We need an underslung single girder overhead crane for small workshops that can't put columns on the floor. It must lift 3 t, light duty (A3), and one person walks along with it using a hand control that has an emergency stop. We expect to sell about 150 a year, with one 12 m bay of runway included. The two runway lines are 6.5 m apart. They hang from three roof beams at 5.05 m centres, the first 1.63 m in from the end of the bay. The beams are 300 mm wide and 400 mm deep, take M20 anchors, and their undersides are 8.3 m above the floor.

The hook should cover at least 5.4 m across the hall and 8 m along it, reach the floor, and lift to at least 5.2 m. I want 7 m/min or better lifting and 18 m/min or better on both travels. Neither girder nor runway may sag more than 1/750 of its own span under full load. Crane and runways together must stay under 3 t, because the roofs are old.

Supply is 380 V three-phase, 50 Hz, with 5.7 kW of motors at most, and the electrics should be IP44 since these shops are dusty. If the power drops, the load stays where it is. It must refuse to lift beyond 110% of its rating. Every crane gets a 125% standing test and a 110% moving test before handover.

The designer's answer:

**What the hall asks of the steel**

The worst load case for a runway is a full hook at the end of the girder. I allow 320 kg for hoist and trolley, so 3,320 kg moves across. With the trolley 3.0 m from midspan, 96% of that hangs on one carriage. With half the girder and the carriage itself, that side carries about 3.7 t, or 36.3 kN.

I start with a rolled I28a for both runways, 280 mm deep with a 122 mm flange. In the 5.05 m bay, with two bogies 1.3 m apart carrying 18.2 kN each, it sags 6.1 mm as a simple beam, 1/830. That passes.

The same section as girder doesn't. 32.6 kN at the middle of 6.5 m gives 12.7 mm, 1/510. A plain I36a would sag 5.7 mm and weigh less than what I choose. But it hangs 80 mm deeper under the carriages, which comes off the hook height, and its wider flange needs a second width of wheel unit. So I keep the I28a and weld a folded 5 mm cap over it, 260 mm wide, closed underneath by sloping plates. The cap stops short of the carriages and rises between them, so the extra 140 mm of depth costs no headroom. The section reaches about 18,200 cm⁴ and the sag falls to 5.0 mm. The closed box also stiffens the girder sideways when the bridge brakes. The track beam is S355, because the trolley wheels bend its lower flange as well.

**One wheel unit for everything**

With equal flanges, one set of parts serves four bogies and the trolley: two 16 mm side plates, four coned wheels and two 30 mm tie bolts. The plates close over the flange from both sides.

The trolley sets the strength. As the rope unwinds, the hook drifts along the drum, up to 62 mm off the trolley's middle, and the wheelbase is only 180 mm. The worst wheel then carries 29.4 × 152/180 / 2 + 0.8 = 13.2 kN. On the stub axle that is 13.2 kN × 26 mm = 343 N·m at the end of the 30 mm seat, or 130 MPa. The axle's foot, 56 mm across and drawn up to 90 kN, stays closed to about 750 N·m and sees 570. The worst tie bolt takes 21 kN across 176 mm, 350 MPa in bending plus 113 MPa from its 80 kN clamping. It is therefore 42CrMo4, bought quenched and tempered, with a yield of 750 MPa at this size.

Lugs bent from the side plates reach in over the flange with about 9 mm of air. If an axle breaks, the unit drops that far and no further.

I could bolt four wheels straight to each carriage. On an uneven runway two of them might then carry everything, 18 kN each, which is more than the wheel is sized for. Instead each carriage, two 220 mm channels back to back, hangs from two four-wheel bogies on 40 mm pins. The bogies rock, and a wheel carries 4.5 kN on average. The side plates clear the carriage by 15 mm for this.

**Travel drives**

Each drive is a 0.4 kW brake motor with 2.8 N·m at 1,380 rpm. Stages of 13 to 83 and 14 to 64 teeth give 29.2 to 1, so 19.9 m/min on 134 mm wheels. The push is 0.92 × 2.8 × 29.2 / 0.067 = 1,120 N. At 1.5% rolling resistance the loaded trolley needs 490 N and the heavier carriage 540 N. The bridge has a motor on each carriage, which avoids a 6.5 m cross shaft.

**The hoist**

With two falls of 13 mm rope, each fall carries 14.7 kN. Four falls would halve that, but a 6.03 m lift would need 28 turns at 15 mm pitch, 427 mm of groove. The whole drum is 432 mm long and also has to hold the rope clamps. Two falls need 14 turns.

At 270 mm pitch diameter the drum needs 14.7 × 0.135 = 1.99 kN·m. A 4.5 kW motor gives 31 N·m. Three gear stages, 14:67, 13:55 and 12:43, make 72.6 to 1, so 0.94 × 31 × 72.6 = 2.11 kN·m, and the hook rises at 8.1 m/min. The margin is only 6%, and the hook block's own weight takes a little of that, though the motor can exceed its rating briefly for the 110% test.

Motor and reducer both at one end would make the trolley hang crooked. I put them at opposite ends of the drum, joined by a 20 mm shaft through it.

For the brake I choose a conical rotor over a separate magnet brake. The motor's own field pulls the rotor 1.5 mm and frees the cone, so there is no brake circuit to fail, and any loss of power closes it. The price is a rotor that slides: roller bearings without ribs on their inner rings, and a splined coupling. The spring has a rate of 30 N/mm and is 21 mm compressed, so it presses with 630 N. Allowing a third for friction in the spline, and a friction of 0.35 at the lining, the cone holds about 43 N·m against 27 N·m from the load.

A threaded ring follows the rope groove and pushes a rod that opens the limit switch at top and bottom. The dead fall hangs on a load pin, which feeds the overload limiter.

**Making 150 a year**

Plates are laser cut and bent where needed, since no tool pays at this number. Reducer and motor housings are sand cast in iron, with draft and with machined joints and bearing seats. The 3,000 wheels a year justify a forging. Gears and toothed shafts are hobbed; the gears and pinions of the hoist reducer are 16MnCr5, case-hardened. The drum casing is rolled and welded, and its end registers are bored in line afterwards, because welding would pull them out of true.

Motor windings and cores, travel motors, bearings, rope, hook, switchgear and conductor bar are bought.

**Current to the bridge and the hoist**

A four-pole conductor bar follows the right runway and a collector on the carriage feeds the bridge panel. From there a cable hangs in three loops from runners on a tensioned wire, 400 mm behind the girder's middle and clear of the hoist. An arm on the hoist pushes the runners back and the cable draws them out again. The pendant's stop button drops the main contactor, and all brakes close.

**Putting it together**

The runways go up first. Their hanger plates have slots for setting the span, and the anchor holes are drilled once the runway is level. The bogies close over the flanges and the carriages are pinned on. The girder, with its end stops already welded on, is raised and bolted up with four M20 bolts at each carriage, and the trolley's side plates then close over its flange from both sides. When the bridge is square, two dowels are reamed into each joint. For service, the brake is adjusted with the grille taken off the fan cover, and the reducer has drain, vent and sight glass on its end.

**Check against the brief**

- Load 3 t, duty A3: the sums above hold for girder, runway and wheel units. Hoist torque isn't settled: its 6% rests on an assumed efficiency and leaves out sheave and hook block, so it is to be worked out with both before release. The girder's flange under the wheels, the rope's safety factor and the life of the gears and bearings are still to be checked, and the 125% and 110% tests to be done.
- Cover across: met, 6.0 m. Along: met, 9.9 m between buffers and about 9.1 m between limit switches.
- Hook height: met. With the runway underside at 8.0 m, the hook seat reaches 5.8 m before the limit gear starts to act. It also reaches the floor, but the lower collar must be set on site so that the switch opens before the rope goes slack.
- Speeds: met, 8.1 and 19.9 m/min.
- Sag: met, 1/1,300 for the girder and 1/830 in the runway's 5.05 m bays. On the runway's 1.63 m overhang it depends on how tightly the anchors hold, and is to be measured. If they let the beam tilt freely, it sags up to 3.9 mm under the outer bogie, against 2.2 mm allowed. Their stiffness must be calculated first; if it falls short, the runway stops there move inward, and the limit striker with them.
- Mass: not shown yet. About 2.5 t with runways is an estimate, as is the 320 kg for hoist and trolley; both have to be added up from the drawn pieces, against the 3 t allowed.
- Motor power: met, 4.5 + 3 × 0.4 = 5.7 kW.
- Hand control with emergency stop: met, by the pendant, which hangs from the hoist.
- Load held without power: met by calculation; brake friction is to be tested.
- Overload: the limiter cuts at 110%; to be tested.
- IP44: boxes, motors, limit switches and pendant to be tested. A plain conductor bar would miss it, with a 14 mm slot open underneath, so this one has sealing lips along the slot, and the collector reaches in between them on a 3 mm blade. No crane is released before the bar's maker has given proof of IP44. The lips will wear and add some drag at the collector.
- Roof beams and anchors: open. With the bridge against its stop on the runway's overhang, the outermost hanger plate can see about 85 kN, and with the load in either 5.05 m bay the plates that border it can see about 95 kN. The 125% test puts 43.4 kN on the carriage instead of 36.3 and adds about a fifth to both. If the roof gave way the crane would fall, so no runway is hung until a calculation for its own roof has passed all three beams and their anchors with the test load.

Weak spots, of which the last two stay open:

- The hook drifts about 107 mm along the girder over a full lift.
- The trolley has buffers but no travel switch.
- With the load at the far end, the light carriage has only about 0.2 kN of wheel grip against 1.1 kN of push, so its wheels may slip on starting. How far the bridge then runs askew needs a sum before the first delivery.
- The motor castings may hold voids; I want them sectioned from the first pour. The front shield carries one end of the drum, so no crane leaves until the sections are sound.

design.py (build123d, millimetres) builds the pieces and their assembly, and ends with product, the parts list, where each made piece names the folder of its shop programs. Its other words: bodies: what moves as one, the first standing still; joins: how the copies of a body hold; joints: a tree, each at 0 in the pose drawn; stops: copies that meet at the end of a range; couples: gears, screws, belts and cables; followers: pushed along until they touch; springs: their two ends; cables: drawn only; order: each copy with the way it comes from, and how far; show: about six seconds of the product at work; stands: false if it is held, hung or bolted down; mounted: what a wall, door or bench holds; carries: the load of its use; yearly: how many are made in a year; spec: the ratings, loads, sizes and flows of such a product; drives: what moves each axis; tools: tool points with their payload. Part 1 of 5:

FILE: design.py
"""LX underhung single girder crane, 3 t on a 6.5 m span, with a CD1 rope hoist and one 12 m bay of runway."""

from collections import defaultdict
from functools import cache
from math import acos, atan2, cos, degrees, hypot, pi, radians, sin, sqrt, tan

from build123d import *


# ---------------------------------------------------------------- sizes

PAYLOAD_KG, MOTOR_RPM, HOIST_MOTOR_NM, TRAVEL_MOTOR_NM = 3000, 1380, 31, 2.8
SPAN, CANTILEVER = 6500, 200
GIRDER_Z = 1684  # girder underside above the bottom of the hook
TROLLEY_X, TROLLEY_REACH = -100, 3000
HOOK_RISE, HOOK_FALL = 115, 5915  # to where the rope guide meets a collar
SWITCH_STROKE = 8  # the limit switch opens halfway, after 113 more of lift; the rest is left for the brake to stop in

# Fits, on the diameter; they come off the shaft. A bearing's outer ring slides in an H7 seat, with end float;
# where it turns with the load or has no second shoulder, its seat is bored tight.
PRESS, HUB_PRESS = 0.012, 0.02  # ground seats: k5 for bearings, n5 for hubs
PUSH = 0.015  # ground to g6, for an inner ring that stands still on its axle
SLIP, RUN, LEAD_IN, TIGHT_SEAT, END_FLOAT = 0.03, 0.1, 0.5, 0.03, 0.3

# GB/T 706 I28a, flanges sloped 1 in 6: runways and track beam
BEAM_H, BEAM_W, BEAM_WEB, BEAM_FLANGE, BEAM_ROOT, BEAM_TOE, BEAM_SLOPE = 280, 122, 8.5, 13.7, 10.5, 5, 1 / 6

# Runways
RUNWAY_L, RUNWAY_START, RUNWAY_Z = 12000, -3300, 640
HANGER_W, HANGER_H, HANGER_T, HANGER_FIRST, HANGER_PITCH, HANGER_COUNT, ROOF_BEAM_W = 300, 260, 10, -1820, 5050, 3, 300
HANGER_HOLES, HANGER_SLOT, HANGER_PACKER = [(x, y) for x in (-90, 90) for y in (110, 200)], (52, 22), 5  # M20 anchors in the roof beam
END_STOP_LEG, END_STOP_T = 100, 12
STRIKER_L, STRIKER_W, STRIKER_RAMP, STRIKER_LANE = 450, 20, 30, 36
CONDUCTOR_OUT, CONDUCTOR_Z, CONDUCTOR_W, CONDUCTOR_H, CONDUCTOR_WALL, CONDUCTOR_L = 175, 110, 48, 60, 3, 11600
BRACKET_W, BRACKET_FOOT, BRACKET_T, BRACKET_Z, BRACKET_PITCH, BRACKET_COUNT = 50, 120, 4, 190, 1300, 9
BRACKET_L = CONDUCTOR_OUT + 25
COLLECTOR_Y, COLLECTOR_BOX, COLLECTOR_SCREWS = -770, (50, 80, 80), (-20, 20)
TOW_ARM_L, TOW_ARM_W, TOW_ARM_T, TOW_ARM_START = 160, 80, 8, 45

# Girder; its camber of 7 is left out
TRACK_L, GIRDER_H = SPAN + 2 * CANTILEVER, 420
CAP_L, CAP_W, CAP_H, CAP_T, CAP_BEND, SLOPE_ANGLE = 6160, 260, 165, 5, 8, 30
CAP_FOOT, CAP_SPLICE = GIRDER_H - CAP_H, 1920  # the paint shop takes pieces to 6 m, so cap and sloping plates are spliced
SLOPE_W = (CAP_W / 2 - CAP_T - BEAM_WEB / 2) / cos(radians(SLOPE_ANGLE))
DIAPHRAGM_PITCH, DIAPHRAGM_COUNT, WELD_GAP = 800, 7, 0.5
GIRDER_END_W, GIRDER_END_T = 130, 10
SEAT_L, SEAT_W, SEAT_T = 300, 260, 20
SEAT_HOLES = [(x, y) for x in (-118, 118) for y in (-95, 95)]
SEAT_DOWELS, SEAT_DOWEL_D = [(x, 0) for x, _ in SEAT_HOLES[::2]], 16
STOP_LEG, STOP_T, STOP_L, STOP_Z, STOP_BUFFER_Y = 80, 10, 64, 62, 50
BUFFER_D, BUFFER_L, BUFFER_STUD = 50, 45, 23
SIGN_T, SIGN_EDGE = 1.5, 10
CAPACITY_PLATE, CAPACITY_PLATE_AT = (270, 144), (0, 332)
MAKER_PLATE, MAKER_PLATE_AT = (150, 104), (-2970, 342)
WIRE_D, WIRE_Y, WIRE_Z, FESTOON_D = 8, 400, 160, 14
RUNNER_DROP, RUNNER_L, RUNNER_X, LOOP_REACH = 65, 40, (590, 2175, 3310), (1150, 1750, 1620)  # how far each loop stretches along the wire
FESTOON_ARM_LEG, FESTOON_ARM_T, FESTOON_ARM_HOLE, FESTOON_ARM_ENDS = 50, 8, 28, (-GIRDER_END_W / 2, WIRE_Y + 25)
CLEAT, CLEAT_SCREWS, CLEAT_PLATE_T = (42, 30, 33), [(-13, 0), (13, 0)], 10  # DIN 3015 cable clamps at both ends of the festoon
END_ARM_X, END_ARM_H, END_CLEAT_AT, TOW_EYE = 2200, 50, (480, 380), (14, 40)
CONDUIT_D, CONDUIT_WALL, CONDUIT_ENDS = 25, 2, (-2850, 2100)

# Carriages
CARRIAGE_L, CHANNEL_H, CHANNEL_W, CHANNEL_T, CARRIAGE_SLOT, CARRIAGE_END_T = 1800, 220, 77, 8, 22, 10
CHANNEL_L, CARRIAGE_W, CARRIAGE_Z = CARRIAGE_L - 2 * CARRIAGE_END_T, 2 * CHANNEL_W + CARRIAGE_SLOT, BEAM_H + 2 * SEAT_T
BOGIE_Y, TIE_PLATE_L, TIE_PLATE_W, TIE_PLATE_T = 650, 180, 160, 5
PIN_D, PIN_DROP, PIN_HEAD, PIN_GROOVE = 40, 180, (52, 8), 30
DOUBLER_L, DOUBLER_W, DOUBLER_T, KEEPER_T, KEEPER_SCREWS = 130, 110, 12, 6, [(-28, -32), (28, -32)]
PIN_GRIP = CARRIAGE_SLOT + 2 * CHANNEL_T + 2 * DOUBLER_T
BALANCE_L, BALANCE_T, BALANCE_TOP, BALANCE_BUFFER_Z = 500, 20, -10, -48
LIMIT_Y, LIMIT_PLATE_L, LIMIT_PLATE_T, LIMIT_SCREWS = 250, 100, 8, [(57, -36), (57, 36)]  # the bridge's travel limit switches
LEVER_L, LEVER_REST, LEVER_SWING, ROLLER_D, ROLLER_CLEAR = 40, 70, 45, 18, 4

# Wheel units, alike for the four bogies and the trolley. Stations are measured outward from the beam's web.
WHEEL_D, WHEEL_X, TREAD_IN, TREAD_MID, WHEEL_OUT, WHEEL_FLANGE_D, WHEEL_FLANGE_T = 134, 90, 25, 45, 84, 160, 10
TREAD_OUT = BEAM_W / 2 + 4
WHEEL_BEARING, WHEEL_BEARING_AT = (30, 72, 19), 33  # two 6306
WHEEL_BEARING_END = WHEEL_BEARING_AT + 2 * WHEEL_BEARING[2]
PLATE_IN, PLATE_T, PLATE_FOOT, PLATE_TOP, PLATE_HEAD_W, PLATE_FOOT_W = 88, 16, -85, 165, 356, 450
PLATE_OUT = PLATE_IN + PLATE_T
LUG_BEND, LUG_START, LUG_Z, LUG_H, LUG_REACH = 32, 182, 25, 70, 84  # anti-drop lugs
LUG_FACE = LUG_START + LUG_BEND + PLATE_T
AXLE_COLLAR_D, AXLE_FOOT_D, AXLE_SPIGOT_D, AXLE_END = 42, 56, 25, 134
TIE_D, TIE_X, TIE_Z, TIE_END, SLEEVE_D, SHIM = 30, 185, -50, 140, 45, (31, 56, 4)
KEY_SOCKET = (10, 10)  # flats and depth: a hexagon key holds axle or tie bolt while its lock nut is run on

# Gears: (module, teeth, profile shift). Straight teeth also in the hoist reducer
WHEEL_GEAR, WHEEL_PINION = (2.5, 64, -0.3), (2.5, 14, 0.3)
TRAVEL_GEAR, MOTOR_PINION = (1.5, 83, -0.3), (1.5, 13, 0.3)
PINION_1, GEAR_1 = (2, 14, 0.3), (2, 67, -0.3)
PINION_2, GEAR_2 = (2.5, 13, 0.3), (2.5, 55, -0.3)
PINION_3, GEAR_3 = (4, 12, 0.35), (4, 43, -0.35)
BACKLASH = 0.08  # of a module, taken off each tooth

# Splines, given like gears and centred by their flanks. They have the hob's 20 degrees, where DIN 5480 has 30
GEAR_1_SPLINE, GEAR_2_SPLINE, GEAR_3_SPLINE = (1, 23, 0), (1, 32, 0), (1.5, 38, 0)
DRUM_SPLINE, THROUGH_SPLINE, ROTOR_SPLINE = (1.5, 34, 0), (1, 17, 0.3), (1, 27, -0.1)
NECK_L, NECK_R = {1: 13, 1.5: 18}, 1  # by module: the hob runs out in a neck


def centres(pinion, gear):
    return pinion[0] * (pinion[1] + gear[1]) / 2


def flange_top(y):
    """Height of the beam's sloping tread at y from the web's middle."""
    return BEAM_FLANGE + ((BEAM_W + BEAM_WEB) / 4 - y) * BEAM_SLOPE


def polar(radius, *angles):
    return [(radius * cos(radians(a)), radius * sin(radians(a))) for a in angles]


AXLE_Z = flange_top(TREAD_MID) + WHEEL_D / 2
PINION_Z = AXLE_Z - sqrt(centres(WHEEL_PINION, WHEEL_GEAR) ** 2 - WHEEL_X**2)
AXLES, TIES = [(-WHEEL_X, AXLE_Z), (WHEEL_X, AXLE_Z)], [(-TIE_X, TIE_Z), (TIE_X, TIE_Z)]

# Travel reducer, about its pinion shaft
MOTOR_AT = (0, -centres(MOTOR_PINION, TRAVEL_GEAR))
CASE_R, CASE_MOTOR_R, CASE_WALL, CASE_FLOOR, CASE_RIM, CASE_COVER_T, DRAFT = 75, 81, 7.5, 114, 143, 20, 1.5
CASE_FOOT, CASE_FOOT_Y, CASE_FOOT_T, CASE_BACK, CASE_SPIGOT_D, CASE_SPIGOT_AT = (228, 108), -62, 14, PLATE_OUT + 3, 62, 94
CASE_SPOT_FACE = PLATE_OUT + CASE_FOOT_T - 2
CASE_FOOT_HOLES = [(x, y) for x in (-98, 98) for y in (-25, -100)]
CASE_SCREWS, CASE_DOWELS = [(-51, 56), (51, 56), (-62, -134), (62, -134)], [(0, 75), (0, -152)]
PINION_BEARING, PINION_BEARING_AT, PINION_TAIL_BEARING = (25, 52, 15), 98, (17, 40, 12)  # 6205, 6203
TRAVEL_GEAR_AT, TRAVEL_GEAR_W, TRAVEL_GEAR_BORE = 119, 18, 22
TRAVEL_MOTOR_AT = CASE_RIM + CASE_COVER_T
TRAVEL_MOTOR_SPIGOT, TRAVEL_MOTOR_HOLES = 95, polar(115 / 2, 45, 135, 225, 315)  # IEC 60072 face flange FT115
TRAVEL_MOTOR_L, TRAVEL_MOTOR_D, TRAVEL_FAN_L = 262, 160, 105

# Drum casing and drum. Stations are measured along the drum from the casing's middle, angles from the far side upward.
DRUM_DROP, CASING_L, CASING_D, CASING_T, FLANGE_T = 260, 490, 320, 6, 20
SHELL_L = CASING_L - 2 * FLANGE_T
WINDOW_ANGLES, WINDOW_ENDS = (158, 250), (-211, 200)
GEAR_FLANGE_D, GEAR_FLANGE_BORE, MOTOR_FLANGE_D, MOTOR_FLANGE_BORE = 334, 138, 344, 302
SHIELD_SCREWS = polar(162, *[22.5 + 45 * k for k in range(8)])
SPINE_TOP = DRUM_DROP + BALANCE_TOP
ROPE_D, DRUM_PITCH_D, DRUM_D, DRUM_BORE, GROOVE_R, GROOVE_PITCH = 13, 270, 266, 233, 7, 15  # 273 x 20 tube
DRUM_START, DRUM_END, HUB_SEAT_D, HUB_RIM_T, HUB_SINK = -210, 222, 236, 22, 8
DRUM_BEARING, DRUM_BEARING_AT, DRIVE_HUB_D, DRIVE_HUB_ENDS = (70, 110, 20), 194, 90, (-221, -161)  # 6014
CLAMP_ANGLES, CLAMP_TURN, ROPE_TAIL = (240, 300, 360), -18, 40  # their screws stand in this turn from the live fall; the tail in degrees
CLAMP_L, CLAMP_W, CLAMP_H, CLAMP_LIFT, CLAMP_GROOVE_D = 44, 36, 14, 2, 16
ROPE_EXIT = 82  # station of the live fall
GUIDE_D, GUIDE_ENDS, GUIDE_RIB, GUIDE_FLAT, GUIDE_SLOT = 299, (-18, 44), 10, 145.7, (18, 15, 88)
GUIDE_BORE, GUIDE_ROOT_D, GUIDE_ROOT_W, GUIDE_THREAD_ANGLE = 260, 266.6, 2, 74  # its thread has 0.3 of play each way in the rope groove
ROD_D, ROD_R, ROD_ANGLE, ROD_ENDS, COLLAR_D, COLLAR_W = 12, 184, 169, (-254, 283), 22, 12
ARM_T, ARM_W, ARM_START, ARM_L, ARM_SCREWS, GUIDE_TAP = 4, 50, 11, 58, [(30, -15), (30, 15)], (6, 9.5)
ANCHOR_DROP, ANCHOR_PIN_D, ANCHOR_T, ANCHOR_EDGE, SOCKET_L, ROPE_CLIP_DROP = 180, 25, 20, 32, 130, 585
ANCHOR_RIB_D, STRAIN_EYE_ANGLE, STRAIN_EYE_D = 364, 325, 10

# Hoist reducer. Stations are measured outward from the casing
REDUCER_TILT, REDUCER_R, REDUCER_LOBE_R, REDUCER_WALL, REDUCER_L, REDUCER_CROWN = 25, 163, 89, 8, 262, 24
JOINT_1, JOINT_2, REDUCER_FLOOR, REDUCER_BOSS, REDUCER_SPIGOT, REDUCER_WEB = 100, 130, 12, 32, 12, 12
SHAFT_3 = (centres(PINION_3, GEAR_3), 0)
SHAFT_2 = polar(centres(PINION_1, GEAR_1), degrees(acos((centres(PINION_1, GEAR_1) ** 2 + SHAFT_3[0] ** 2 - centres(PINION_2, GEAR_2) ** 2) / (2 * centres(PINION_1, GEAR_1) * SHAFT_3[0]))))[0]
REDUCER_SCREWS = polar(146, 90, 140, 190, 240, 285) + [(133, 81), (128, -82)]
REDUCER_DOWELS, REDUCER_PLUGS = polar(147, 165, 305), polar(115, 115, 295, 185)  # drain, vent and oil level
REDUCER_MOUNTS, MOUNT_DOWELS = polar(128, *range(30, 360, 60)), polar(128, 60, 120)
OIL_WINDOWS, OIL_HOLES = polar(94, 120, 180, 240, 294), polar(112, 90, 150, 210, 316)
OUTPUT_BEARING, OUTPUT_TAIL_BEARING, THIRD_BEARING = (55, 100, 21), (45, 85, 19), (35, 80, 21)  # NJ211, 6209, 6307
SECOND_BEARING, COVER_BEARING, INPUT_BEARING = (25, 52, 15), (20, 47, 14), (30, 55, 13)  # 6205, 6204, 6006
OUTPUT_JOURNAL = OUTPUT_BEARING[0] + 0.03  # n5: the roller bearing's inner ring turns under the drum's load
OUTPUT_SEAL, INPUT_SEAL, OUTPUT_BORE, OUTPUT_SHOULDER, OUTPUT_COLLAR_D = (55, 80, 8), (20, 30, 7), 24, -23, 64
GEAR_3_AT, GEAR_3_W, GEAR_2_AT, GEAR_2_W, GEAR_1_AT, GEAR_1_W, GEAR_1_BOSS = 35, 60, 136, 38, 186, 24, (40, 8)
INPUT_BEARING_AT, INPUT_PIN_AT, INPUT_FLOOR, COVER_BEARING_AT = 127, 153, 164, 222
THROUGH_D, THROUGH_PILOT = 20, (6, 14)

# Hoist motor. Stations are measured outward from the casing
SHIELD_T, STATOR_D, FRAME_D, FRAME_RIB_D, FRAME_END, FRAME_BOLT_R = 20, 210, 226, 258, 205, 119
FRAME_BOLTS, COVER_BOLTS, FRAME_RIBS = polar(FRAME_BOLT_R, 45, 135, 225, 315), polar(FRAME_BOLT_R, 0, 90, 180, 270), 24
CORE_AT, CORE_L, CORE_D, CORE_BORE, AIR_GAP, WINDING_L = 64, 100, (110, 140), 40, 0.7, 32
CORE_SHRINK, STATOR_SHRINK = 0.05, 0.09
ROTOR_BEARING, FRONT_BEARING_AT, THRUST_BEARING, REAR_BEARING_AT = (30, 62, 16), -24, (40, 68, 19), 200  # NU206 C4, which stays free to slide with both rings tight; 51208
ROTOR_RACEWAY = 37.5  # of the NU206's inner ring; the rear shield's inner seal passes over it
NOSE_SEAL, CUP_SEAL, INNER_SEAL, TAIL_SEAL = (30, 50, 7), (65, 85, 8), (38, 62, 7), (30, 52, 7)  # a lip seal on each side of each bearing keeps its grease
NOSE_SEAL_AT, REAR_BOSS_D, REAR_BOSS_ENDS = -36, 84, (182, 226)
BRAKE_STROKE, SPRING_D, SPRING_WIRE, SPRING_COILS, SPRING_FREE = 1.5, 56, 6, 3.5, 65
BACKING_RING, CUP_BORE, CUP_FLOOR, CUP_SPIGOT, CUP_H = (50, 67.8, 3), 35, 3, 4, 13
THRUST_AT = FRONT_BEARING_AT + ROTOR_BEARING[2] + BACKING_RING[2]
CUP_AT = THRUST_AT + THRUST_BEARING[2]
SPRING_AT = CUP_AT + CUP_FLOOR
SPRING_L = CORE_AT - 3 - SPRING_AT
ROTOR_END_D, ROTOR_ENDS, COUPLING_D, COUPLING_HUB, COUPLING_GAP = 28, (-92, 300), 65, 35, 20
COUPLING_FLOAT, COUPLING_STOP_T = 3, 2
REAR_SHIELD_T, FAN_COVER_D, FAN_COVER_ENDS, FAN_COVER_BORE, FAN_COVER_CROWN, FAN_SCREW_SEAT = 14, 276, (165, 316), 264, 14, 306
BRAKE_CONE_D, BRAKE_CONE_ENDS, LINING_T, BRAKE_WEAR, BRAKE_HUB_ENDS, BRAKE_WEB = (208, 188), (268, 296), 5, 8, (240, 278), (260, 268)
BRAKE_VENTS, NUT_SCREWS = polar(58, *range(30, 360, 60)), polar(23, 90, 270)
GRILLE = polar(26, *range(0, 360, 45)) + polar(48, *range(0, 360, 24)) + polar(70, *range(0, 360, 18))
GRILLE_D, GRILLE_T, GRILLE_OPENING, GRILLE_SCREWS, GRILLE_TAP = 216, 2, 174, polar(98, 45, 135, 225, 315), (5, 10)
SWITCH_PAD, SWITCH_PAD_W, SWITCH_ENDS, SWITCH_SCREWS, MOTOR_LEAD_AT, MOTOR_EARTH_AT = 128, 64, (30, 158), ((38, 22), (150, -22)), 60, 86
COUPLING_AT = ROTOR_ENDS[0] - COUPLING_GAP - COUPLING_HUB
ROTOR_SHOULDER = ROTOR_ENDS[0] + COUPLING_HUB + COUPLING_FLOAT
THROUGH_END = -CASING_L - COUPLING_AT - COUPLING_HUB
THROUGH_SHOULDER = THROUGH_END + COUPLING_HUB + NECK_L[THROUGH_SPLINE[0]]

# Hook block, about its sheave axle
BLOCK_DROP, BLOCK_TURN, SHEAVE_PITCH_D, SHEAVE_D, SHEAVE_W, SHEAVE_HUB_W = 1025, 21, 220, 242, 36, 42
SHEAVE_BEARING = (40, 80, 18)  # 6208
BLOCK_D, BLOCK_COVER_T, BLOCK_HALF, BLOCK_FLAT_R, BLOCK_SLOT = 262, 2, 30, 55, (14, 56, 11)
COVER_CLAMP_HOLES = polar(34, 45, 135, 225, 315)  # under the strap; they hold the cover on the mill
STRAP_T, TRUNNION_D, AXLE_FLAT, CROSSHEAD_DROP, CROSSHEAD_W, CROSSHEAD_H = 10, 30, 12.5, 195, 72, 46
HOOK_BEARING, HOOK_RECESS, HOOK_NUT_D, HOOK_NUT_H, HOOK_THROAT, HOOK_DROP = (30, 52, 16), 12, 54, 31, 56, 322  # 51206; DIN 15401 No. 1.6
HOOK_NUT_AT = CROSSHEAD_H / 2 - CROSSHEAD_DROP - HOOK_RECESS + HOOK_BEARING[2]
HOOK_PIN_D, HOOK_PIN_AT, HOOK_NUT_SLOT = 6, 24, (6.5, 12)
TRUNNION_TAP, TRUNNION_WASHER = (12, 19), (13.5, 44, 4)  # ISO 7094

# The two control boxes, behind the girder and behind the hoist
BOX_L, BOX_W, BOX_H, BOX_T, LID_H, LID_PLAY, CORNER_GAP = 460, 240, 125, 1.5, 26, 0.5, 0.5
GASKET_W, GASKET_T, GASKET_SQUEEZED, BOX_EARTH_X = 10, 6, 4, 60
BOX_RAIL, BOX_RAIL_L, BOX_RAIL_X, BOX_RISE = (100, 30, 8), 70, (-135, 135), 85
BOX_SCREWS, LID_SCREWS, LID_SCREW_Z = [(x, y) for x in BOX_RAIL_X for y in (-98, -55)], (-150, 150), 117
PANEL_L, PANEL_W, PANEL_T, GLAND_Z, SIDE_GLANDS, FLOOR_GLANDS = 436, 216, 5, 75, (-28, -78), (-128, -188)
DEVICE_X, DEVICE_Y, DEVICE_PITCH, DEVICE_FOOT = (-185, -122, -58, 0, 52, 105, 173), 45, 100, 4
STRIP_AT, STRIP_PITCH, STRIP_H, RELAY_X, RELAY_Y, RELAY_PITCH = (-20, -70), 170, 28, (100, 175), -62, 66
BRIDGE_BOX_X, BRIDGE_BOX_Z, HOIST_BOX_X, CRADLE_L, CRADLE_W, CRADLE_H = 2600, 310, 30, 200, 74, 36
PENDANT = (300, 66, 56)
EARTH_AT, EARTH_COLLAR, EARTH_LUG_L, EARTH_LUG_T, TOOTHED_T = (2980, 290), 2, 30, 2, 0.8

# Standard parts. Screws without a lock nut are set with threadlocker.
# Tie bolts are drawn up to 80 kN, stub axles to 90 kN, rope clamp screws to 15 kN, and the festoon wire to 2 kN.
# Dowels are m6 in H7 holes; the spring pin, the seals and the grommet are oversize when free. All are drawn as fitted
THREAD_PITCH = {4: 0.7, 5: 0.8, 6: 1, 8: 1.25, 10: 1.5, 12: 1.75, 20: 2.5, 24: 3, 30: 3.5}
HEXAGON = {6: (10, 4, 5.2), 8: (13, 5.3, 6.8), 10: (16, 6.4, 8.4), 12: (18, 7.5, 10.8), 20: (30, 12.5, 18), 24: (36, 15, 21.5)}  # flats, head, nut
LOCK_NUT = {8: 9.5, 10: 11.9, 20: 22.8, 24: 27.1}  # ISO 7040: height over the nylon ring
WASHER = {8: (8.4, 16, 1.6), 10: (10.5, 20, 2), 20: (21, 37, 3), 24: (25, 44, 4)}
CIRCLIP = {22: (21, 1.2, 1.3), 25: (23.9, 1.2, 1.3), 30: (28.6, 1.5, 1.6), 34: (32.3, 1.5, 1.6), 60: (57, 2, 2.15), 72: (75, 2.5, 2.65)}  # DIN 471, 472: groove, clip, width
KEY = {22: (6, 6, 3.5, 2.8), 28: (8, 7, 4, 3.3)}  # DIN 6885: width, height, in shaft, in hub

# Keyseats: (shaft diameter, station of the middle, length)
TRAVEL_KEY = (TRAVEL_GEAR_BORE, TRAVEL_GEAR_AT + TRAVEL_GEAR_W / 2, 14)
BRAKE_KEY = (ROTOR_END_D, BRAKE_HUB_ENDS[0] + 15, 28)

# ---------------------------------------------------------------- features

CUT = Mode.SUBTRACT
LOW = (Align.CENTER, Align.CENTER, Align.MIN)


def steps(start, *lengths):
    """Corners (diameter, station) of a row of cylinders, each given as (diameter, station of its end)."""
    corners = []
    for d, end in lengths:
        corners += [(d, start), (d, end)]
        start = end
    return corners


def half_section(outside, inside=(), edge=LEAD_IN):
    """Half section of a round piece from its corners (diameter, station), with every square outer edge chamfered."""
    corners = [Vector(d / 2, 0, z) for d, z in [*outside, *(inside or [(0, outside[0][1]), (0, outside[-1][1])])[::-1]]]
    corners = [p for k, p in enumerate(corners) if (p - corners[k - 1]).length > 1e-6]
    points = []
    for before, p, after in zip(corners[-1:] + corners, corners, corners[1:] + corners[:1]):
        a, b = p - before, after - p
        square = p.X > 0 and a.normalized().cross(b.normalized()).Y < -0.97
        points += [p - a.normalized() * edge, p + b.normalized() * edge] if edge and square and min(a.length, b.length) > 1.9 * edge else [p]
    return Face(Wire.make_polygon(points))


def moved_by(spots, by):
    return [(x + by[0], y + by[1]) for x, y in spots]


def rounds(spots, d, start, end, mode=Mode.ADD, draft=0):
    """Cylinders along z, or cones that narrow from start to end by the draft."""
    way, high = (0, 0, 1 if end > start else -1), abs(end - start)
    planes = [Plane((x, y, start), (1, 0, 0), way) for x, y in spots]
    add([Solid.make_cone(d / 2, d / 2 - high * tan(radians(draft)), high, p) if draft else Solid.make_cylinder(d / 2, high, p) for p in planes], mode=mode)


def holes(spots, d, start, end):
    rounds(spots, d, start, end, CUT)


def block(x, y, z, mode=Mode.ADD):
    add(Solid.make_box(x[1] - x[0], y[1] - y[0], z[1] - z[0], Plane((x[0], y[0], z[0]))), mode=mode)


def ring(inner, outer, start, end, mode=Mode.ADD):
    revolve(half_section(steps(start, (outer, end)), steps(start, (inner, end)), 0), Axis.Z, mode=mode)


def blind_depth(size, depth):
    """How deep the core hole of a blind thread is drilled, to its full diameter."""
    return depth + 2 * THREAD_PITCH[size]


def core_drill(size):
    return round(size - THREAD_PITCH[size] + 0.01, 1)


def drilled(mouths, d, depth, thread=0, thread_depth=0):
    """Blind holes that end in the drill's point, down from each of the planes in mouths."""
    corners = [(0, -depth - d / 2 / tan(radians(70))), *steps(-depth, (d, -thread_depth), (thread or d, 0))]
    cutter = Solid.revolve(half_section(corners, edge=0), 360, Axis.Z)
    add([cutter.moved(Location(mouth)) for mouth in mouths], mode=CUT)


def tapped(mouths, size, depth):
    drilled(mouths, core_drill(size), blind_depth(size, depth), size, depth)


def mouths_at(spots, z, way=1):
    return [Plane((x, y, z), (1, 0, 0), (0, 0, way)) for x, y in spots]


def radial(angle, radius, z, aside=0):
    """A plane that looks outward from the z axis; its x runs along that axis."""
    out = Vector(*polar(1, angle)[0])
    return Plane(out * radius + Vector(0, 0, 1).cross(out) * aside + Vector(0, 0, z), (0, 0, 1), out)


def seat(spot, d, mouth, floor, lead=LEAD_IN):
    """A bore from its mouth to its floor, with a lead-in."""
    way = 1 if floor > mouth else -1
    corners = [(d + 2 * lead, mouth), (d, mouth + way * lead), (d, floor)][::way]
    add(Solid.revolve(half_section(corners, edge=0), 360, Axis.Z).moved(Pos(*spot)), mode=CUT)


def circlip_groove(d, face, way=1):
    """The groove for a circlip that bears on the face at that station and lies to one side of it."""
    root, _, width = CIRCLIP[d]
    ring(*sorted((root, 2 * d - root)), *sorted((face, face + way * width)), CUT)


def thread_relief(d, pitch, shoulder, way=1):
    ring(d - 1.5 * pitch, d + 0.5, *sorted((shoulder, shoulder + way * 2 * pitch)), CUT)


def slot_face(length, width):
    with BuildSketch() as slot:
        SlotOverall(length, width)
    return slot.sketch


def keyseat(d, middle, length):
    width, _, depth, _ = KEY[d]
    extrude(radial(0, d / 2 - depth, middle) * slot_face(length, width), depth + 1, mode=CUT)


def keyway(d, start, end):
    width, _, _, depth = KEY[d]
    block((0, d / 2 + depth), (-width / 2, width / 2), (start, end), CUT)


def key_socket(end):
    """A hexagon in the end of a shaft, broached into a drilled hole that is deeper for the chips."""
    flats, depth = KEY_SOCKET
    drilled(mouths_at(O, end), flats + 0.2, depth + 3)
    hexagon(flats, end - depth, end, CUT)


def outline(corners):
    """A flat outline through corners (x, y) or (x, y, radius), counter-clockwise."""
    with BuildSketch() as flat:
        Polygon(*[c[:2] for c in corners], align=None)
        for x, y, r in [c for c in corners if len(c) > 2]:
            fillet(flat.vertices().sort_by_distance((x, y, 0))[0], r)
    return flat.sketch


def egg(r1, r2, to):
    """The hull of a circle about the origin and another about the point to."""
    way, turn, far = degrees(atan2(to[1], to[0])), degrees(acos((r1 - r2) / hypot(*to))), Vector(*to)
    a, b, c = [Vector(*p) for p in polar(r1, way + turn, way + 180, way - turn)]
    d, e, f = [far + Vector(*p) for p in polar(r2, way - turn, way, way + turn)]
    return Face(Wire([Edge.make_three_point_arc(a, b, c), Edge.make_line(c, d), Edge.make_three_point_arc(d, e, f), Edge.make_line(f, a)]))


def drafted(face, start, end, draft=DRAFT, crown=0):
    """A body that narrows from start to end, where its edge may be rounded."""
    with BuildPart() as body:
        extrude(Pos(0, 0, start) * (face if end > start else -face), abs(end - start), taper=draft)
        if crown:
            fillet(body.edges().group_by(Axis.Z)[-1 if end > start else 0], crown)
    return body.part


def tip_d(gear):
    return gear[0] * (gear[1] + 2 + 2 * gear[2])


def root_d(gear):
    return gear[0] * (gear[1] - 2.5 + 2 * gear[2])


def tooth_outline(gear, backlash=BACKLASH, longer=0):
    """Involute teeth of 20 degrees with the root that a hob leaves; one tooth lies on +x."""
    module, count, shift = gear
    a, r, nose = radians(20), module * count / 2, 0.25 * module
    base, sunk = r * cos(a), (1.25 - shift) * module - nose
    land = module * (pi / 4 + backlash / 2 - 1.25 * tan(a)) - nose * tan(pi / 4 - a / 2)

    def root(slant):
        x, y = sunk * tan(slant) + nose * sin(slant), r - sunk - nose * cos(slant)
        return hypot(x, y), pi / count - atan2(x, y) + (sunk * tan(slant) - land) / r

    def flank(radius):
        roll = acos(min(base / radius, 1))
        return radius, module * (pi / 2 + 2 * shift * tan(a) - backlash) / (2 * r) + tan(a) - a - tan(roll) + roll

    fillet_points = [root(radians(s)) for s in (0, 42, 70)]
    low, tip, pieces = fillet_points[-1][0], tip_d(gear) / 2 + longer, 2 if count < 20 else 1
    side = fillet_points + [flank(low + (tip - low) * (k / (2 * pieces)) ** 1.3) for k in range(1, 2 * pieces + 1)]
    tooth = [(q, -t) for q, t in side] + [(tip, 0)] + side[::-1] + [(root_d(gear) / 2, pi / count)]
    points = [Vector(q * cos(t + 2 * pi * k / count), q * sin(t + 2 * pi * k / count)) for k in range(count) for q, t in tooth]
    arcs = [Edge.make_three_point_arc(points[k], points[k + 1], points[(k + 2) % len(points)]) for k in range(0, len(points), 2)]
    return Wire(arcs)


def teeth(gear, start, end):
    add(Solid.extrude(Face(tooth_outline(gear)), (0, 0, end - start)).moved(Pos(0, 0, start)))


def neck_d(spline):
    return root_d(spline) - 0.2


def spline_ends(spline, shoulder, end):
    """Where the hob cuts: from the far corner of the neck to the spline's end."""
    return sorted((shoulder + (NECK_L[spline[0]] - NECK_R) * (1 if end > shoulder else -1), end))


def spline_teeth(spline, shoulder, end):
    """Teeth on a shaft of the neck's diameter, and the neck's round corners."""
    low, high = sorted((shoulder, shoulder + NECK_L[spline[0]] * (1 if end > shoulder else -1)))
    inner, outer = neck_d(spline) / 2, tip_d(spline)
    teeth(spline, *spline_ends(spline, shoulder, end))
    rounds(O, tip_d(spline), shoulder, shoulder + NECK_R * (1 if end > shoulder else -1))
    revolve(Plane.XZ * outline([(inner, low, NECK_R), (outer, low), (outer, high), (inner, high, NECK_R)]), Axis.Z, mode=CUT)


def spline_lead_in(spline, end):
    """A chamfer over the whole height of the teeth, at a shaft's lower end."""
    revolve(half_section(steps(end, (2 * tip_d(spline), end + 3)), [(neck_d(spline), end), (neck_d(spline) + 6, end + 3)], 0), Axis.Z, mode=CUT)


def hub_bore(spline):
    return root_d(spline) + spline[0] / 2


def hub_outline(spline):
    return tooth_outline(spline, 0, 0.15 * spline[0])


def spline_bore(spline, mouth, end):
    """The hub's side of a spline; the chamfer at its mouth clears the neck's corner."""
    seat((0, 0), hub_bore(spline), mouth, end, NECK_R)
    add(Solid.extrude(Face(hub_outline(spline)), (0, 0, end - mouth)).moved(Pos(0, 0, mouth)), mode=CUT)


def screw_groove(section, radius, first, last):
    """A right-handed groove of the drum's pitch, cut turn by turn; its section lies on +x at the station first."""
    turn = Solid.sweep(section, Edge.make_helix(GROOVE_PITCH, GROOVE_PITCH, radius, (0, 0, first)), is_frenet=True)
    for k in range(int((last - first) / GROOVE_PITCH) + 2):
        add(turn.moved(Pos(0, 0, k * GROOVE_PITCH)), mode=CUT, clean=False)


def folded(width, high, t, bend, both=True):
    """Section of sheet that lies on y = 0 and is bent up at x = width / 2, and with both also at -width / 2."""
    x, inner = width / 2, width / 2 - t
    right = [(x, 0, bend + t), (x, high), (inner, high), (inner, t, bend)]
    return outline(right + ([(-c[0], *c[1:]) for c in right[::-1]] if both else [(0, t), (0, 0)]))


def plate(length, width, t, spots=(), d=0, corner=0):
    with BuildPart() as part:
        with BuildSketch():
            RectangleRounded(length, width, corner) if corner else Rectangle(length, width)
        extrude(amount=t)
        if spots:
            holes(spots, d, 0, t)
    return part.part


def angle_bar(leg, t, length):
    with BuildPart() as part:
        extrude(outline([(0, 0), (leg, 0), (leg, t), (t, t), (t, leg), (0, leg)]), length)
    return part.part


def channel_bar(width, high, t, length):
    with BuildPart() as part:
        Box(width, high, length, align=(Align.CENTER, Align.MIN, Align.CENTER))
        block((t - width / 2, width / 2 - t), (t, high), (-length / 2, length / 2), CUT)
    return part.part


def cross_holes(planes, d, depth):
    """Plain holes down from each plane."""
    add([Solid.make_cylinder(d / 2, depth, p.offset(-depth)) for p in planes], mode=CUT)


O = [(0, 0)]

# ---------------------------------------------------------------- runways


def make_hanger_plate():
    """Its anchors are drilled when the runway has been levelled; slots and packers then set span and line."""
    with BuildPart() as part:
        Box(HANGER_W, HANGER_H, HANGER_T, align=(Align.CENTER, Align.MIN, Align.MIN))
        for spot in HANGER_HOLES:
            extrude(Pos(*spot) * slot_face(*HANGER_SLOT), HANGER_T, mode=CUT)
    return part.part


def make_limit_striker():
    """Square bar under the runway, with a ramp for the limit switch's roller."""
    half, ramp = STRIKER_W / 2, STRIKER_W / tan(radians(STRIKER_RAMP))
    with BuildPart() as part:
        extrude(Plane.XZ * outline([(-half, ramp), (half, 0), (half, STRIKER_L), (-half, STRIKER_L)]), half, both=True)
    return part.part


def make_runway_stop():
    return angle_bar(END_STOP_LEG, END_STOP_T, BEAM_W)


def make_conductor_bracket():
    """An arm that lies on z = 0, with its foot bent up for the runway's web."""
    with BuildPart() as part:
        extrude(Plane.XZ * folded(2 * BRACKET_L, BRACKET_FOOT, BRACKET_T, BRACKET_T, both=False), BRACKET_W / 2, both=True)
        holes([(BRACKET_L - CONDUCTOR_OUT + BEAM_WEB / 2, 0)], 9, 0, BRACKET_T)
    return part.part


# ---------------------------------------------------------------- girder


def sign_holes(size, at=(0, 0)):
    return [(at[0] + i * (size[0] / 2 - SIGN_EDGE), at[1] + j * (size[1] / 2 - SIGN_EDGE)) for i in (-1, 1) for j in (-1, 1)]


CAP_HOLES = [Plane((x, CAP_W / 2, GIRDER_H - z), (1, 0, 0), (0, 1, 0)) for x, z in sign_holes(CAPACITY_PLATE, CAPACITY_PLATE_AT) + sign_holes(MAKER_PLATE, MAKER_PLATE_AT)]


def make_girder_cap():
    """The folded top of the girder, lying on its back."""
    with BuildPart() as part:
        extrude(Plane.YZ.offset(-CAP_L / 2) * folded(CAP_W, CAP_H, CAP_T, CAP_BEND), CAP_L / 2 + CAP_SPLICE, dir=(1, 0, 0))
        cross_holes(CAP_HOLES, 5, CAP_T)
    return part.part


def make_cap_extension():
    with BuildPart() as part:
        extrude(Plane.YZ.offset(CAP_SPLICE) * folded(CAP_W, CAP_H, CAP_T, CAP_BEND), CAP_L / 2 - CAP_SPLICE, dir=(1, 0, 0))
    return part.part


def make_sloping_plate():
    return plate(CAP_L / 2, SLOPE_W, CAP_T)


def make_diaphragm():
    """Stands in the cap and straddles the track beam's top flange."""
    x, top, notch, cope = CAP_W / 2 - CAP_T - WELD_GAP, GIRDER_H - CAP_T, BEAM_W / 2 + WELD_GAP, 15
    right = [(notch, BEAM_H), (notch, CAP_FOOT + 3), (x, CAP_FOOT + 3), (x, top - cope), (x - cope, top)]
    with BuildPart() as part:
        extrude(outline(right + [(-u, v) for u, v in right[::-1]]), CAP_T)
    return part.part


def make_cap_end_plate():
    """Closes the cap and the sloping plates round the track beam."""
    web, toe, x = BEAM_WEB / 2 + WELD_GAP, BEAM_W / 2 + WELD_GAP, CAP_W / 2
    under, low = BEAM_H - flange_top(web) - 2, CAP_FOOT - SLOPE_W * sin(radians(SLOPE_ANGLE)) - CAP_T
    right = [(toe, BEAM_H), (toe, BEAM_H - flange_top(toe) - 1), (web + BEAM_ROOT, under), (web, under - BEAM_ROOT), (web, low), (web + 4, low), (x, CAP_FOOT - 4), (x, GIRDER_H, CAP_BEND + CAP_T)]
    with BuildPart() as part:
        extrude(outline(right + [(-c[0], *c[1:]) for c in right[::-1]]), CAP_T)
    return part.part


def make_girder_end_plate():
    return plate(GIRDER_END_W, BEAM_H, GIRDER_END_T)


def make_seat_plate():
    """Each pair is reamed together for its dowels when the bridge has been bolted up square."""
    with BuildPart() as part:
        add(plate(SEAT_L, SEAT_W, SEAT_T, SEAT_HOLES, 22, 10))
        holes(SEAT_DOWELS, SEAT_DOWEL_D, 0, SEAT_T)
    return part.part


STOP_HOLE = Plane((STOP_BUFFER_Y - BEAM_WEB / 2, 0, STOP_L / 2), (1, 0, 0), (0, -1, 0))


def make_trolley_stop():
    with BuildPart() as part:
        add(angle_bar(STOP_LEG, STOP_T, STOP_L))
        cross_holes([STOP_HOLE], 11, STOP_T)
    return part.part


def make_capacity_plate():
    return plate(*CAPACITY_PLATE, SIGN_T, sign_holes(CAPACITY_PLATE), 5.5, 6)


def make_maker_plate():
    return plate(*MAKER_PLATE, SIGN_T, sign_holes(MAKER_PLATE), 5.5, 6)


FESTOON_ARM_L, WIRE_ON_ARM = FESTOON_ARM_ENDS[1] - FESTOON_ARM_ENDS[0], WIRE_Y - FESTOON_ARM_ENDS[0]
FESTOON_ARM_HOLES = [Plane((FESTOON_ARM_HOLE, 0, WIRE_ON_ARM), (1, 0, 0), (0, -1, 0)), Plane((0, FESTOON_ARM_HOLE, WIRE_ON_ARM), (0, 1, 0), (-1, 0, 0))]


def make_festoon_arm():
    """Holds one end of the festoon wire; both legs are drilled, so it serves either end of the girder."""
    with BuildPart() as part:
        add(angle_bar(FESTOON_ARM_LEG, FESTOON_ARM_T, FESTOON_ARM_L))
        cross_holes(FESTOON_ARM_HOLES, WIRE_D + 1, FESTOON_ARM_T)
    return part.part


def make_festoon_end_arm():
    """Stands out behind the cap, and holds the festoon's fixed end clear of the trolley."""
    (y, z), half = END_CLEAT_AT, END_ARM_H / 2
    with BuildPart() as part:
        extrude(outline([(CAP_W / 2, z - half), (y + 25, z - half, 10), (y + 25, z + half, 10), (CAP_W / 2, z + half)]), CLEAT_PLATE_T)
        holes(moved_by(CLEAT_SCREWS, END_CLEAT_AT), 6, 0, CLEAT_PLATE_T)
    return part.part


def make_cable_conduit():
    with BuildPart() as part:
        ring(CONDUIT_D - 2 * CONDUIT_WALL, CONDUIT_D, *CONDUIT_ENDS)
    return part.part


# ---------------------------------------------------------------- carriages

PIN_Z = RUNWAY_Z - PIN_DROP - CARRIAGE_Z
CHANNEL_HOLES = [Plane((PIN_Z - CHANNEL_H / 2, 0, z), (1, 0, 0), (0, -1, 0)) for z in (-BOGIE_Y, BOGIE_Y)]


def make_carriage_channel():
    with BuildPart() as part:
        add(channel_bar(CHANNEL_H, CHANNEL_W, CHANNEL_T, CHANNEL_L))
        cross_holes(CHANNEL_HOLES, PIN_D + 1, CHANNEL_T)
    return part.part


def make_carriage_end_plate():
    return plate(CARRIAGE_W, CHANNEL_H, CARRIAGE_END_T)


def make_tie_plate():
    return plate(TIE_PLATE_W, TIE_PLATE_L, TIE_PLATE_T)


def make_doubler():
    """Reinforces the channel's web at the bogie pin."""
    with BuildPart() as part:
        add(plate(DOUBLER_L, DOUBLER_W, DOUBLER_T, O, PIN_D, 10))
        holes(KEEPER_SCREWS, 10, 0, DOUBLER_T)
    return part.part


def make_bogie_pin():
    head_d, head_t = PIN_HEAD
    with BuildPart() as part:
        revolve(half_section(steps(-head_t, (head_d, 0), (PIN_D - 3 * RUN, PIN_GRIP + KEEPER_T + 8)), edge=1), Axis.Z)
        ring(PIN_GROOVE, PIN_D, PIN_GRIP, PIN_GRIP + KEEPER_T + 0.5, CUT)
    return part.part


def make_keeper_plate():
    x, top = KEEPER_SCREWS[1][0] + 17, -PIN_GROOVE / 2 - 0.3
    with BuildPart() as part:
        extrude(outline([(-x, top - 33, 5), (x, top - 33, 5), (x, top, 5), (-x, top, 5)]), KEEPER_T)
        holes(KEEPER_SCREWS, 11, 0, KEEPER_T)
    return part.part


BALANCE_BUFFER = Plane((BALANCE_L / 2, BALANCE_BUFFER_Z, BALANCE_T / 2), (0, 1, 0), (1, 0, 0))


def make_balance_plate():
    """Hangs on a bogie's two tie bolts and reaches down into the carriage's slot."""
    x, foot = BALANCE_L / 2, -PIN_DROP - 50
    with BuildPart() as part:
        extrude(outline([(-55, foot, 50), (55, foot, 50), (TIE_X + 20, -90), (x - 25, -80), (x, -80), (x, BALANCE_TOP), (-TIE_X - 40, BALANCE_TOP, 25), (-TIE_X - 40, -75, 25)]), BALANCE_T)
        holes(TIES, TIE_D + 0.3, 0, BALANCE_T)
        holes([(0, -PIN_DROP)], PIN_D, 0, BALANCE_T)
        tapped([BALANCE_BUFFER], 10, BUFFER_STUD + 3)
    return part.part


def make_tow_arm():
    spots = [(CONDUCTOR_OUT - TOW_ARM_START - TOW_ARM_L / 2, y) for y in COLLECTOR_SCREWS]
    return plate(TOW_ARM_L, TOW_ARM_W, TOW_ARM_T, spots, 9, 5)


LIMIT_TAPS = [(s * x, y) for s in (-1, 1) for x, y in LIMIT_SCREWS]


def make_limit_plate():
    return plate(CARRIAGE_W - 16, LIMIT_PLATE_L, LIMIT_PLATE_T, LIMIT_TAPS, 5, 5)


# ---------------------------------------------------------------- wheel units


def tread_d(station):
    return WHEEL_D + 2 * (station - TREAD_MID) * BEAM_SLOPE


def wheel_bore():
    outer = WHEEL_BEARING[1]
    seat((0, 0), outer - TIGHT_SEAT, TREAD_IN, WHEEL_BEARING_END)
    holes(O, outer - 8, TREAD_IN, WHEEL_OUT)
    circlip_groove(outer, WHEEL_BEARING_AT, -1)


TREAD = [(tread_d(TREAD_IN) - 3, TREAD_IN), (tread_d(TREAD_IN + 1.5), TREAD_IN + 1.5), (tread_d(TREAD_OUT), TREAD_OUT)]


def make_plain_wheel():
    with BuildPart() as part:
        revolve(half_section(TREAD + steps(TREAD_OUT, (WHEEL_FLANGE_D, TREAD_OUT + WHEEL_FLANGE_T)), edge=1.5), Axis.Z)
        wheel_bore()
    return part.part


def make_geared_wheel():
    """Its toothed rim is also its flange."""
    with BuildPart() as part:
        revolve(half_section(TREAD, edge=0), Axis.Z)
        teeth(WHEEL_GEAR, TREAD_OUT, WHEEL_OUT)
        wheel_bore()
    return part.part


def make_stub_axle():
    bore = WHEEL_BEARING[0]
    with BuildPart() as part:
        revolve(half_section(steps(WHEEL_BEARING_AT - 6, (bore - PUSH, WHEEL_BEARING_END), (AXLE_COLLAR_D, WHEEL_BEARING_END + 2), (AXLE_FOOT_D, PLATE_IN), (AXLE_SPIGOT_D - SLIP, PLATE_OUT - 2), (20, AXLE_END))), Axis.Z)
        circlip_groove(bore, WHEEL_BEARING_AT, -1)
        key_socket(AXLE_END)
    return part.part

def make_idle_plate():
    """A side plate with its outer face on z = 0; the lugs at its ends reach in over the beam's flange."""
    head, foot = PLATE_HEAD_W / 2, PLATE_FOOT_W / 2
    right = [(foot, PLATE_FOOT, 30), (foot, -25, 20), (head, LUG_Z - 15), (head, PLATE_TOP, 70)]
    with BuildPart() as part:
        extrude(outline(right + [(-c[0], *c[1:]) for c in right[::-1]]), PLATE_T)
        extrude(Plane.XZ.offset(-LUG_Z) * folded(2 * LUG_FACE, LUG_REACH, PLATE_T, LUG_BEND), LUG_H, dir=(0, 1, 0))
        holes(TIES, TIE_D + 0.3, 0, PLATE_T)
        for spot in AXLES:
            seat(spot, AXLE_SPIGOT_D, PLATE_T, 0)
    return part.part


FOOT_TAPS = [(x, y + PINION_Z) for x, y in CASE_FOOT_HOLES]


def make_drive_plate():
    with BuildPart() as part:
        add(make_idle_plate())
        holes([(0, PINION_Z)], CASE_SPIGOT_D, 0, PLATE_T)
        holes(FOOT_TAPS, 10, 0, PLATE_T)
    return part.part


def make_tie_bolt():
    body = PLATE_OUT - 2
    with BuildPart() as part:
        revolve(half_section(steps(-TIE_END, (24, -body), (TIE_D, body), (24, TIE_END)), edge=1), Axis.Z)
        key_socket(TIE_END)
    return part.part


def bush(bore, outer, length):
    with BuildPart() as part:
        revolve(half_section(steps(0, (outer, length)), steps(0, (bore, length))), Axis.Z)
    return part.part


def make_tie_sleeve():
    return bush(TIE_D + 1, SLEEVE_D, PLATE_IN - SHIM[2] - BALANCE_T / 2)


# ---------------------------------------------------------------- travel reducer


def travel_case_casting(stock=0):
    """The case as cast, with stock on its foot, spigot and rim."""
    base, rim, (x, y) = PLATE_OUT - stock, CASE_RIM + stock, [size / 2 for size in CASE_FOOT]
    foot = outline([(i * x, CASE_FOOT_Y + j * y, 14) for i, j in ((-1, -1), (1, -1), (1, 1), (-1, 1))]).face()
    with BuildPart() as part:
        add(drafted(egg(CASE_R, CASE_MOTOR_R, MOTOR_AT), CASE_BACK, rim))
        add([drafted(foot, CASE_BACK, end) for end in (base, PLATE_OUT + CASE_FOOT_T)])
        grow = stock * tan(radians(DRAFT)) - CASE_WALL
        add(drafted(egg(CASE_R + grow, CASE_MOTOR_R + grow, MOTOR_AT), rim, CASE_FLOOR, crown=3), mode=CUT)
        rounds(CASE_SCREWS, 22, CASE_BACK, rim, draft=DRAFT)
        rounds(CASE_DOWELS, 18, CASE_BACK, rim, draft=DRAFT)
        rounds(O, CASE_SPIGOT_D + 24, CASE_BACK, base, draft=3)
        rounds(O, CASE_SPIGOT_D - SLIP + 3 * stock, base, CASE_SPIGOT_AT - stock, draft=3 * bool(stock))
    return part.part


def make_travel_case():
    with BuildPart() as part:
        add(travel_case_casting())
        seat((0, 0), PINION_BEARING[1], CASE_FLOOR, PINION_BEARING_AT)
        holes(O, PINION_BEARING[1] - 6, CASE_SPIGOT_AT, PINION_BEARING_AT)
        holes(CASE_FOOT_HOLES, 11, PLATE_OUT, CASE_RIM)
        holes(CASE_FOOT_HOLES, 22, CASE_SPOT_FACE, PLATE_OUT + CASE_FOOT_T)
        holes(CASE_SCREWS, core_drill(8), CASE_BACK, CASE_RIM)
        holes(CASE_SCREWS, 8, CASE_RIM - 18, CASE_RIM)
        drilled(mouths_at(CASE_DOWELS, CASE_RIM), 6, 13)
    return part.part


def make_travel_cover():
    _, outer, width = PINION_TAIL_BEARING
    motor_holes = moved_by(TRAVEL_MOTOR_HOLES, MOTOR_AT)
    with BuildPart() as part:
        extrude(Pos(0, 0, CASE_RIM) * egg(CASE_R - 1, CASE_MOTOR_R - 1, MOTOR_AT), CASE_COVER_T)
        rounds(CASE_SCREWS, 26, CASE_RIM, TRAVEL_MOTOR_AT)
        rounds(CASE_DOWELS, 20, CASE_RIM, TRAVEL_MOTOR_AT)
        seat((0, 0), outer, CASE_RIM, CASE_RIM + width + END_FLOAT)
        holes(O, outer - 6, CASE_RIM, CASE_RIM + width + 2)
        seat(MOTOR_AT, TRAVEL_MOTOR_SPIGOT, TRAVEL_MOTOR_AT, TRAVEL_MOTOR_AT - 4)
        holes([MOTOR_AT], 32, CASE_RIM, TRAVEL_MOTOR_AT)
        holes(CASE_SCREWS + motor_holes, 9, CASE_RIM, TRAVEL_MOTOR_AT)
        holes(motor_holes, 15, CASE_RIM, CASE_RIM + 9)
        holes(CASE_DOWELS, 6.05, CASE_RIM, TRAVEL_MOTOR_AT)
    return part.part


def make_travel_pinion():
    bore, _, width = PINION_BEARING
    tail, _, tail_w = PINION_TAIL_BEARING
    with BuildPart() as part:
        revolve(half_section(steps(WHEEL_OUT, (30, PINION_BEARING_AT), (bore + PRESS, TRAVEL_GEAR_AT), (TRAVEL_GEAR_BORE - SLIP, CASE_RIM), (tail + PRESS, CASE_RIM + tail_w))), Axis.Z)
        teeth(WHEEL_PINION, TREAD_OUT + 1, WHEEL_OUT + 2)
        circlip_groove(bore, PINION_BEARING_AT + width)
        circlip_groove(TRAVEL_GEAR_BORE, TRAVEL_GEAR_AT + TRAVEL_GEAR_W)
        keyseat(*TRAVEL_KEY)
    return part.part


def make_travel_gear():
    with BuildPart() as part:
        teeth(TRAVEL_GEAR, 0, TRAVEL_GEAR_W)
        seat((0, 0), TRAVEL_GEAR_BORE, 0, TRAVEL_GEAR_W)
        keyway(TRAVEL_GEAR_BORE, 0, TRAVEL_GEAR_W)
    return part.part


# ---------------------------------------------------------------- drum casing and drum

ROD_AT = polar(ROD_R, ROD_ANGLE)
FLANGE_MOUNTS, FLANGE_DOWELS = [polar(hypot(*spots[0]), *[REDUCER_TILT - degrees(atan2(y, x)) for x, y in spots]) for spots in (REDUCER_MOUNTS, MOUNT_DOWELS)]
LIVE_FALL = Vector(ROPE_EXIT, -DRUM_PITCH_D / 2)
SHEAVE_AT = Vector(ROPE_EXIT - SHEAVE_PITCH_D / 2 * sin(radians(BLOCK_TURN)), 0)  # the dead fall mirrors the live one, so the hook hangs under the web
DEAD_FALL = SHEAVE_AT * 2 - LIVE_FALL


def make_casing_shell():
    """Rolled, with its seam under the spine and a window for the rope, its guide and its clamps."""
    with BuildPart() as part:
        ring(CASING_D - 2 * CASING_T, CASING_D, -SHELL_L / 2, SHELL_L / 2)
        sector = outline([(0, 0), *polar(CASING_D, WINDOW_ANGLES[0], sum(WINDOW_ANGLES) / 2, WINDOW_ANGLES[1])])
        extrude(Pos(0, 0, WINDOW_ENDS[0]) * sector, WINDOW_ENDS[1] - WINDOW_ENDS[0], mode=CUT)
    return part.part


def ear(angle, hole):
    extrude(Pos(*polar(ROD_R - 20, angle)[0]) * Rot(0, 0, angle) * slot_face(72, 32), FLANGE_T)
    holes(polar(ROD_R, angle), hole, 0, FLANGE_T)


def casing_flange(d):
    """An end plate of the casing, with an ear that guides the limit rod."""
    with BuildPart() as part:
        rounds(O, d, 0, FLANGE_T)
        ear(ROD_ANGLE, ROD_D + 0.5)
    return part.part


def make_reducer_flange():
    """Its second ear takes the strain wires of the pendant's lead."""
    with BuildPart() as part:
        add(casing_flange(GEAR_FLANGE_D))
        ear(STRAIN_EYE_ANGLE, STRAIN_EYE_D)
        seat((0, 0), GEAR_FLANGE_BORE, 0, FLANGE_T)
        holes(FLANGE_MOUNTS, 11, 0, FLANGE_T)
        holes(FLANGE_DOWELS, 10.05, 0, FLANGE_T)
    return part.part


def make_motor_flange():
    with BuildPart() as part:
        add(casing_flange(MOTOR_FLANGE_D))
        seat((0, 0), MOTOR_FLANGE_BORE, FLANGE_T, 0)
        holes(SHIELD_SCREWS, 8, 0, FLANGE_T)
    return part.part


def make_casing_spine():
    """Welded along the top of the casing; the trolley's tie bolts pass through it."""
    x = SHELL_L / 2
    with BuildPart() as part:
        extrude(outline([(-x, CASING_D / 2), (x, CASING_D / 2), (x, SPINE_TOP, 30), (-x, SPINE_TOP, 30)]), BALANCE_T)
        holes(moved_by(TIES, (0, DRUM_DROP)), TIE_D + 0.3, 0, BALANCE_T)
    return part.part


PIN_LOCK = Plane((DEAD_FALL.Y + ANCHOR_EDGE, -ANCHOR_DROP, ANCHOR_T / 2), (0, 1, 0), (1, 0, 0))


def make_anchor_lug():
    """A rib round the shell's far half, up to the spine. It carries the dead fall's load pin, which a set screw on its flat keeps upright."""
    y = DEAD_FALL.Y
    with BuildPart() as part:
        rounds(O, ANCHOR_RIB_D, 0, ANCHOR_T)
        block((-ANCHOR_RIB_D, BALANCE_T / 2), (-ANCHOR_RIB_D, ANCHOR_RIB_D), (0, ANCHOR_T), CUT)
        extrude(outline([(45, -140), (45, -165), (y - 22, -ANCHOR_DROP - 34, 26), (y + ANCHOR_EDGE, -ANCHOR_DROP - 34, 26), (y + ANCHOR_EDGE, -62), (135, -62)]), ANCHOR_T)
        holes(O, CASING_D, 0, ANCHOR_T)
        holes([(y, -ANCHOR_DROP)], ANCHOR_PIN_D + 0.3, 0, ANCHOR_T)
        cross_holes([PIN_LOCK], 8, ANCHOR_EDGE)
    return part.part


BOX_BACK = sqrt((CASING_D / 2) ** 2 - (BOX_RAIL[0] / 2 - BOX_RAIL[2]) ** 2) + BOX_RAIL[1]
HOIST_CLEAT_AT, TOW_EYE_AT = (BOX_BACK + GLAND_Z, BOX_RISE - BOX_W / 2 - 60), (WIRE_Y, DRUM_DROP + WIRE_Z)


def make_clamp_bracket():
    """Hugs the shell, and holds the festoon's moving end under the control box."""
    (y, z), half = HOIST_CLEAT_AT, 20
    with BuildPart() as part:
        extrude(outline([(90, z - half), (y + 25, z - half, 10), (y + 25, z + half, 10), (90, z + half)]), CLEAT_PLATE_T)
        holes(O, CASING_D, 0, CLEAT_PLATE_T)
        holes(moved_by(CLEAT_SCREWS, HOIST_CLEAT_AT), 6, 0, CLEAT_PLATE_T)
    return part.part


def make_runner_pusher():
    """Rises from the motor flange over the control box; its eye rides on the festoon wire and pushes the runners back."""
    (y, z), (bore, head) = TOW_EYE_AT, TOW_EYE
    knee = (BOX_BACK - 10, BOX_RISE + BOX_W / 2 + 12)
    with BuildPart() as part:
        extrude(outline([(140, 70), (*knee, 10), (y + head / 2, z - head / 2, 15), (y + head / 2, z + head / 2, 15), (y - head / 2, z + head / 2, 15), (knee[0] - 45, knee[1] + 25, 40), (90, 120)]), CLEAT_PLATE_T)
        holes(O, MOTOR_FLANGE_D, 0, CLEAT_PLATE_T)
        holes([TOW_EYE_AT], bore, 0, CLEAT_PLATE_T)
    return part.part


def groove_station(angle, turn=0):
    """Where the right-handed groove passes that angle, so many turns on from the one that ends at the live fall."""
    return ROPE_EXIT + GROOVE_PITCH * (turn + (angle - 180) / 360)


CLAMP_TAPS = [radial(a, DRUM_D / 2, groove_station(a, CLAMP_TURN)) for a in CLAMP_ANGLES]
GROOVE_MIDDLE = DRUM_PITCH_D / 2 + GROOVE_R - ROPE_D / 2
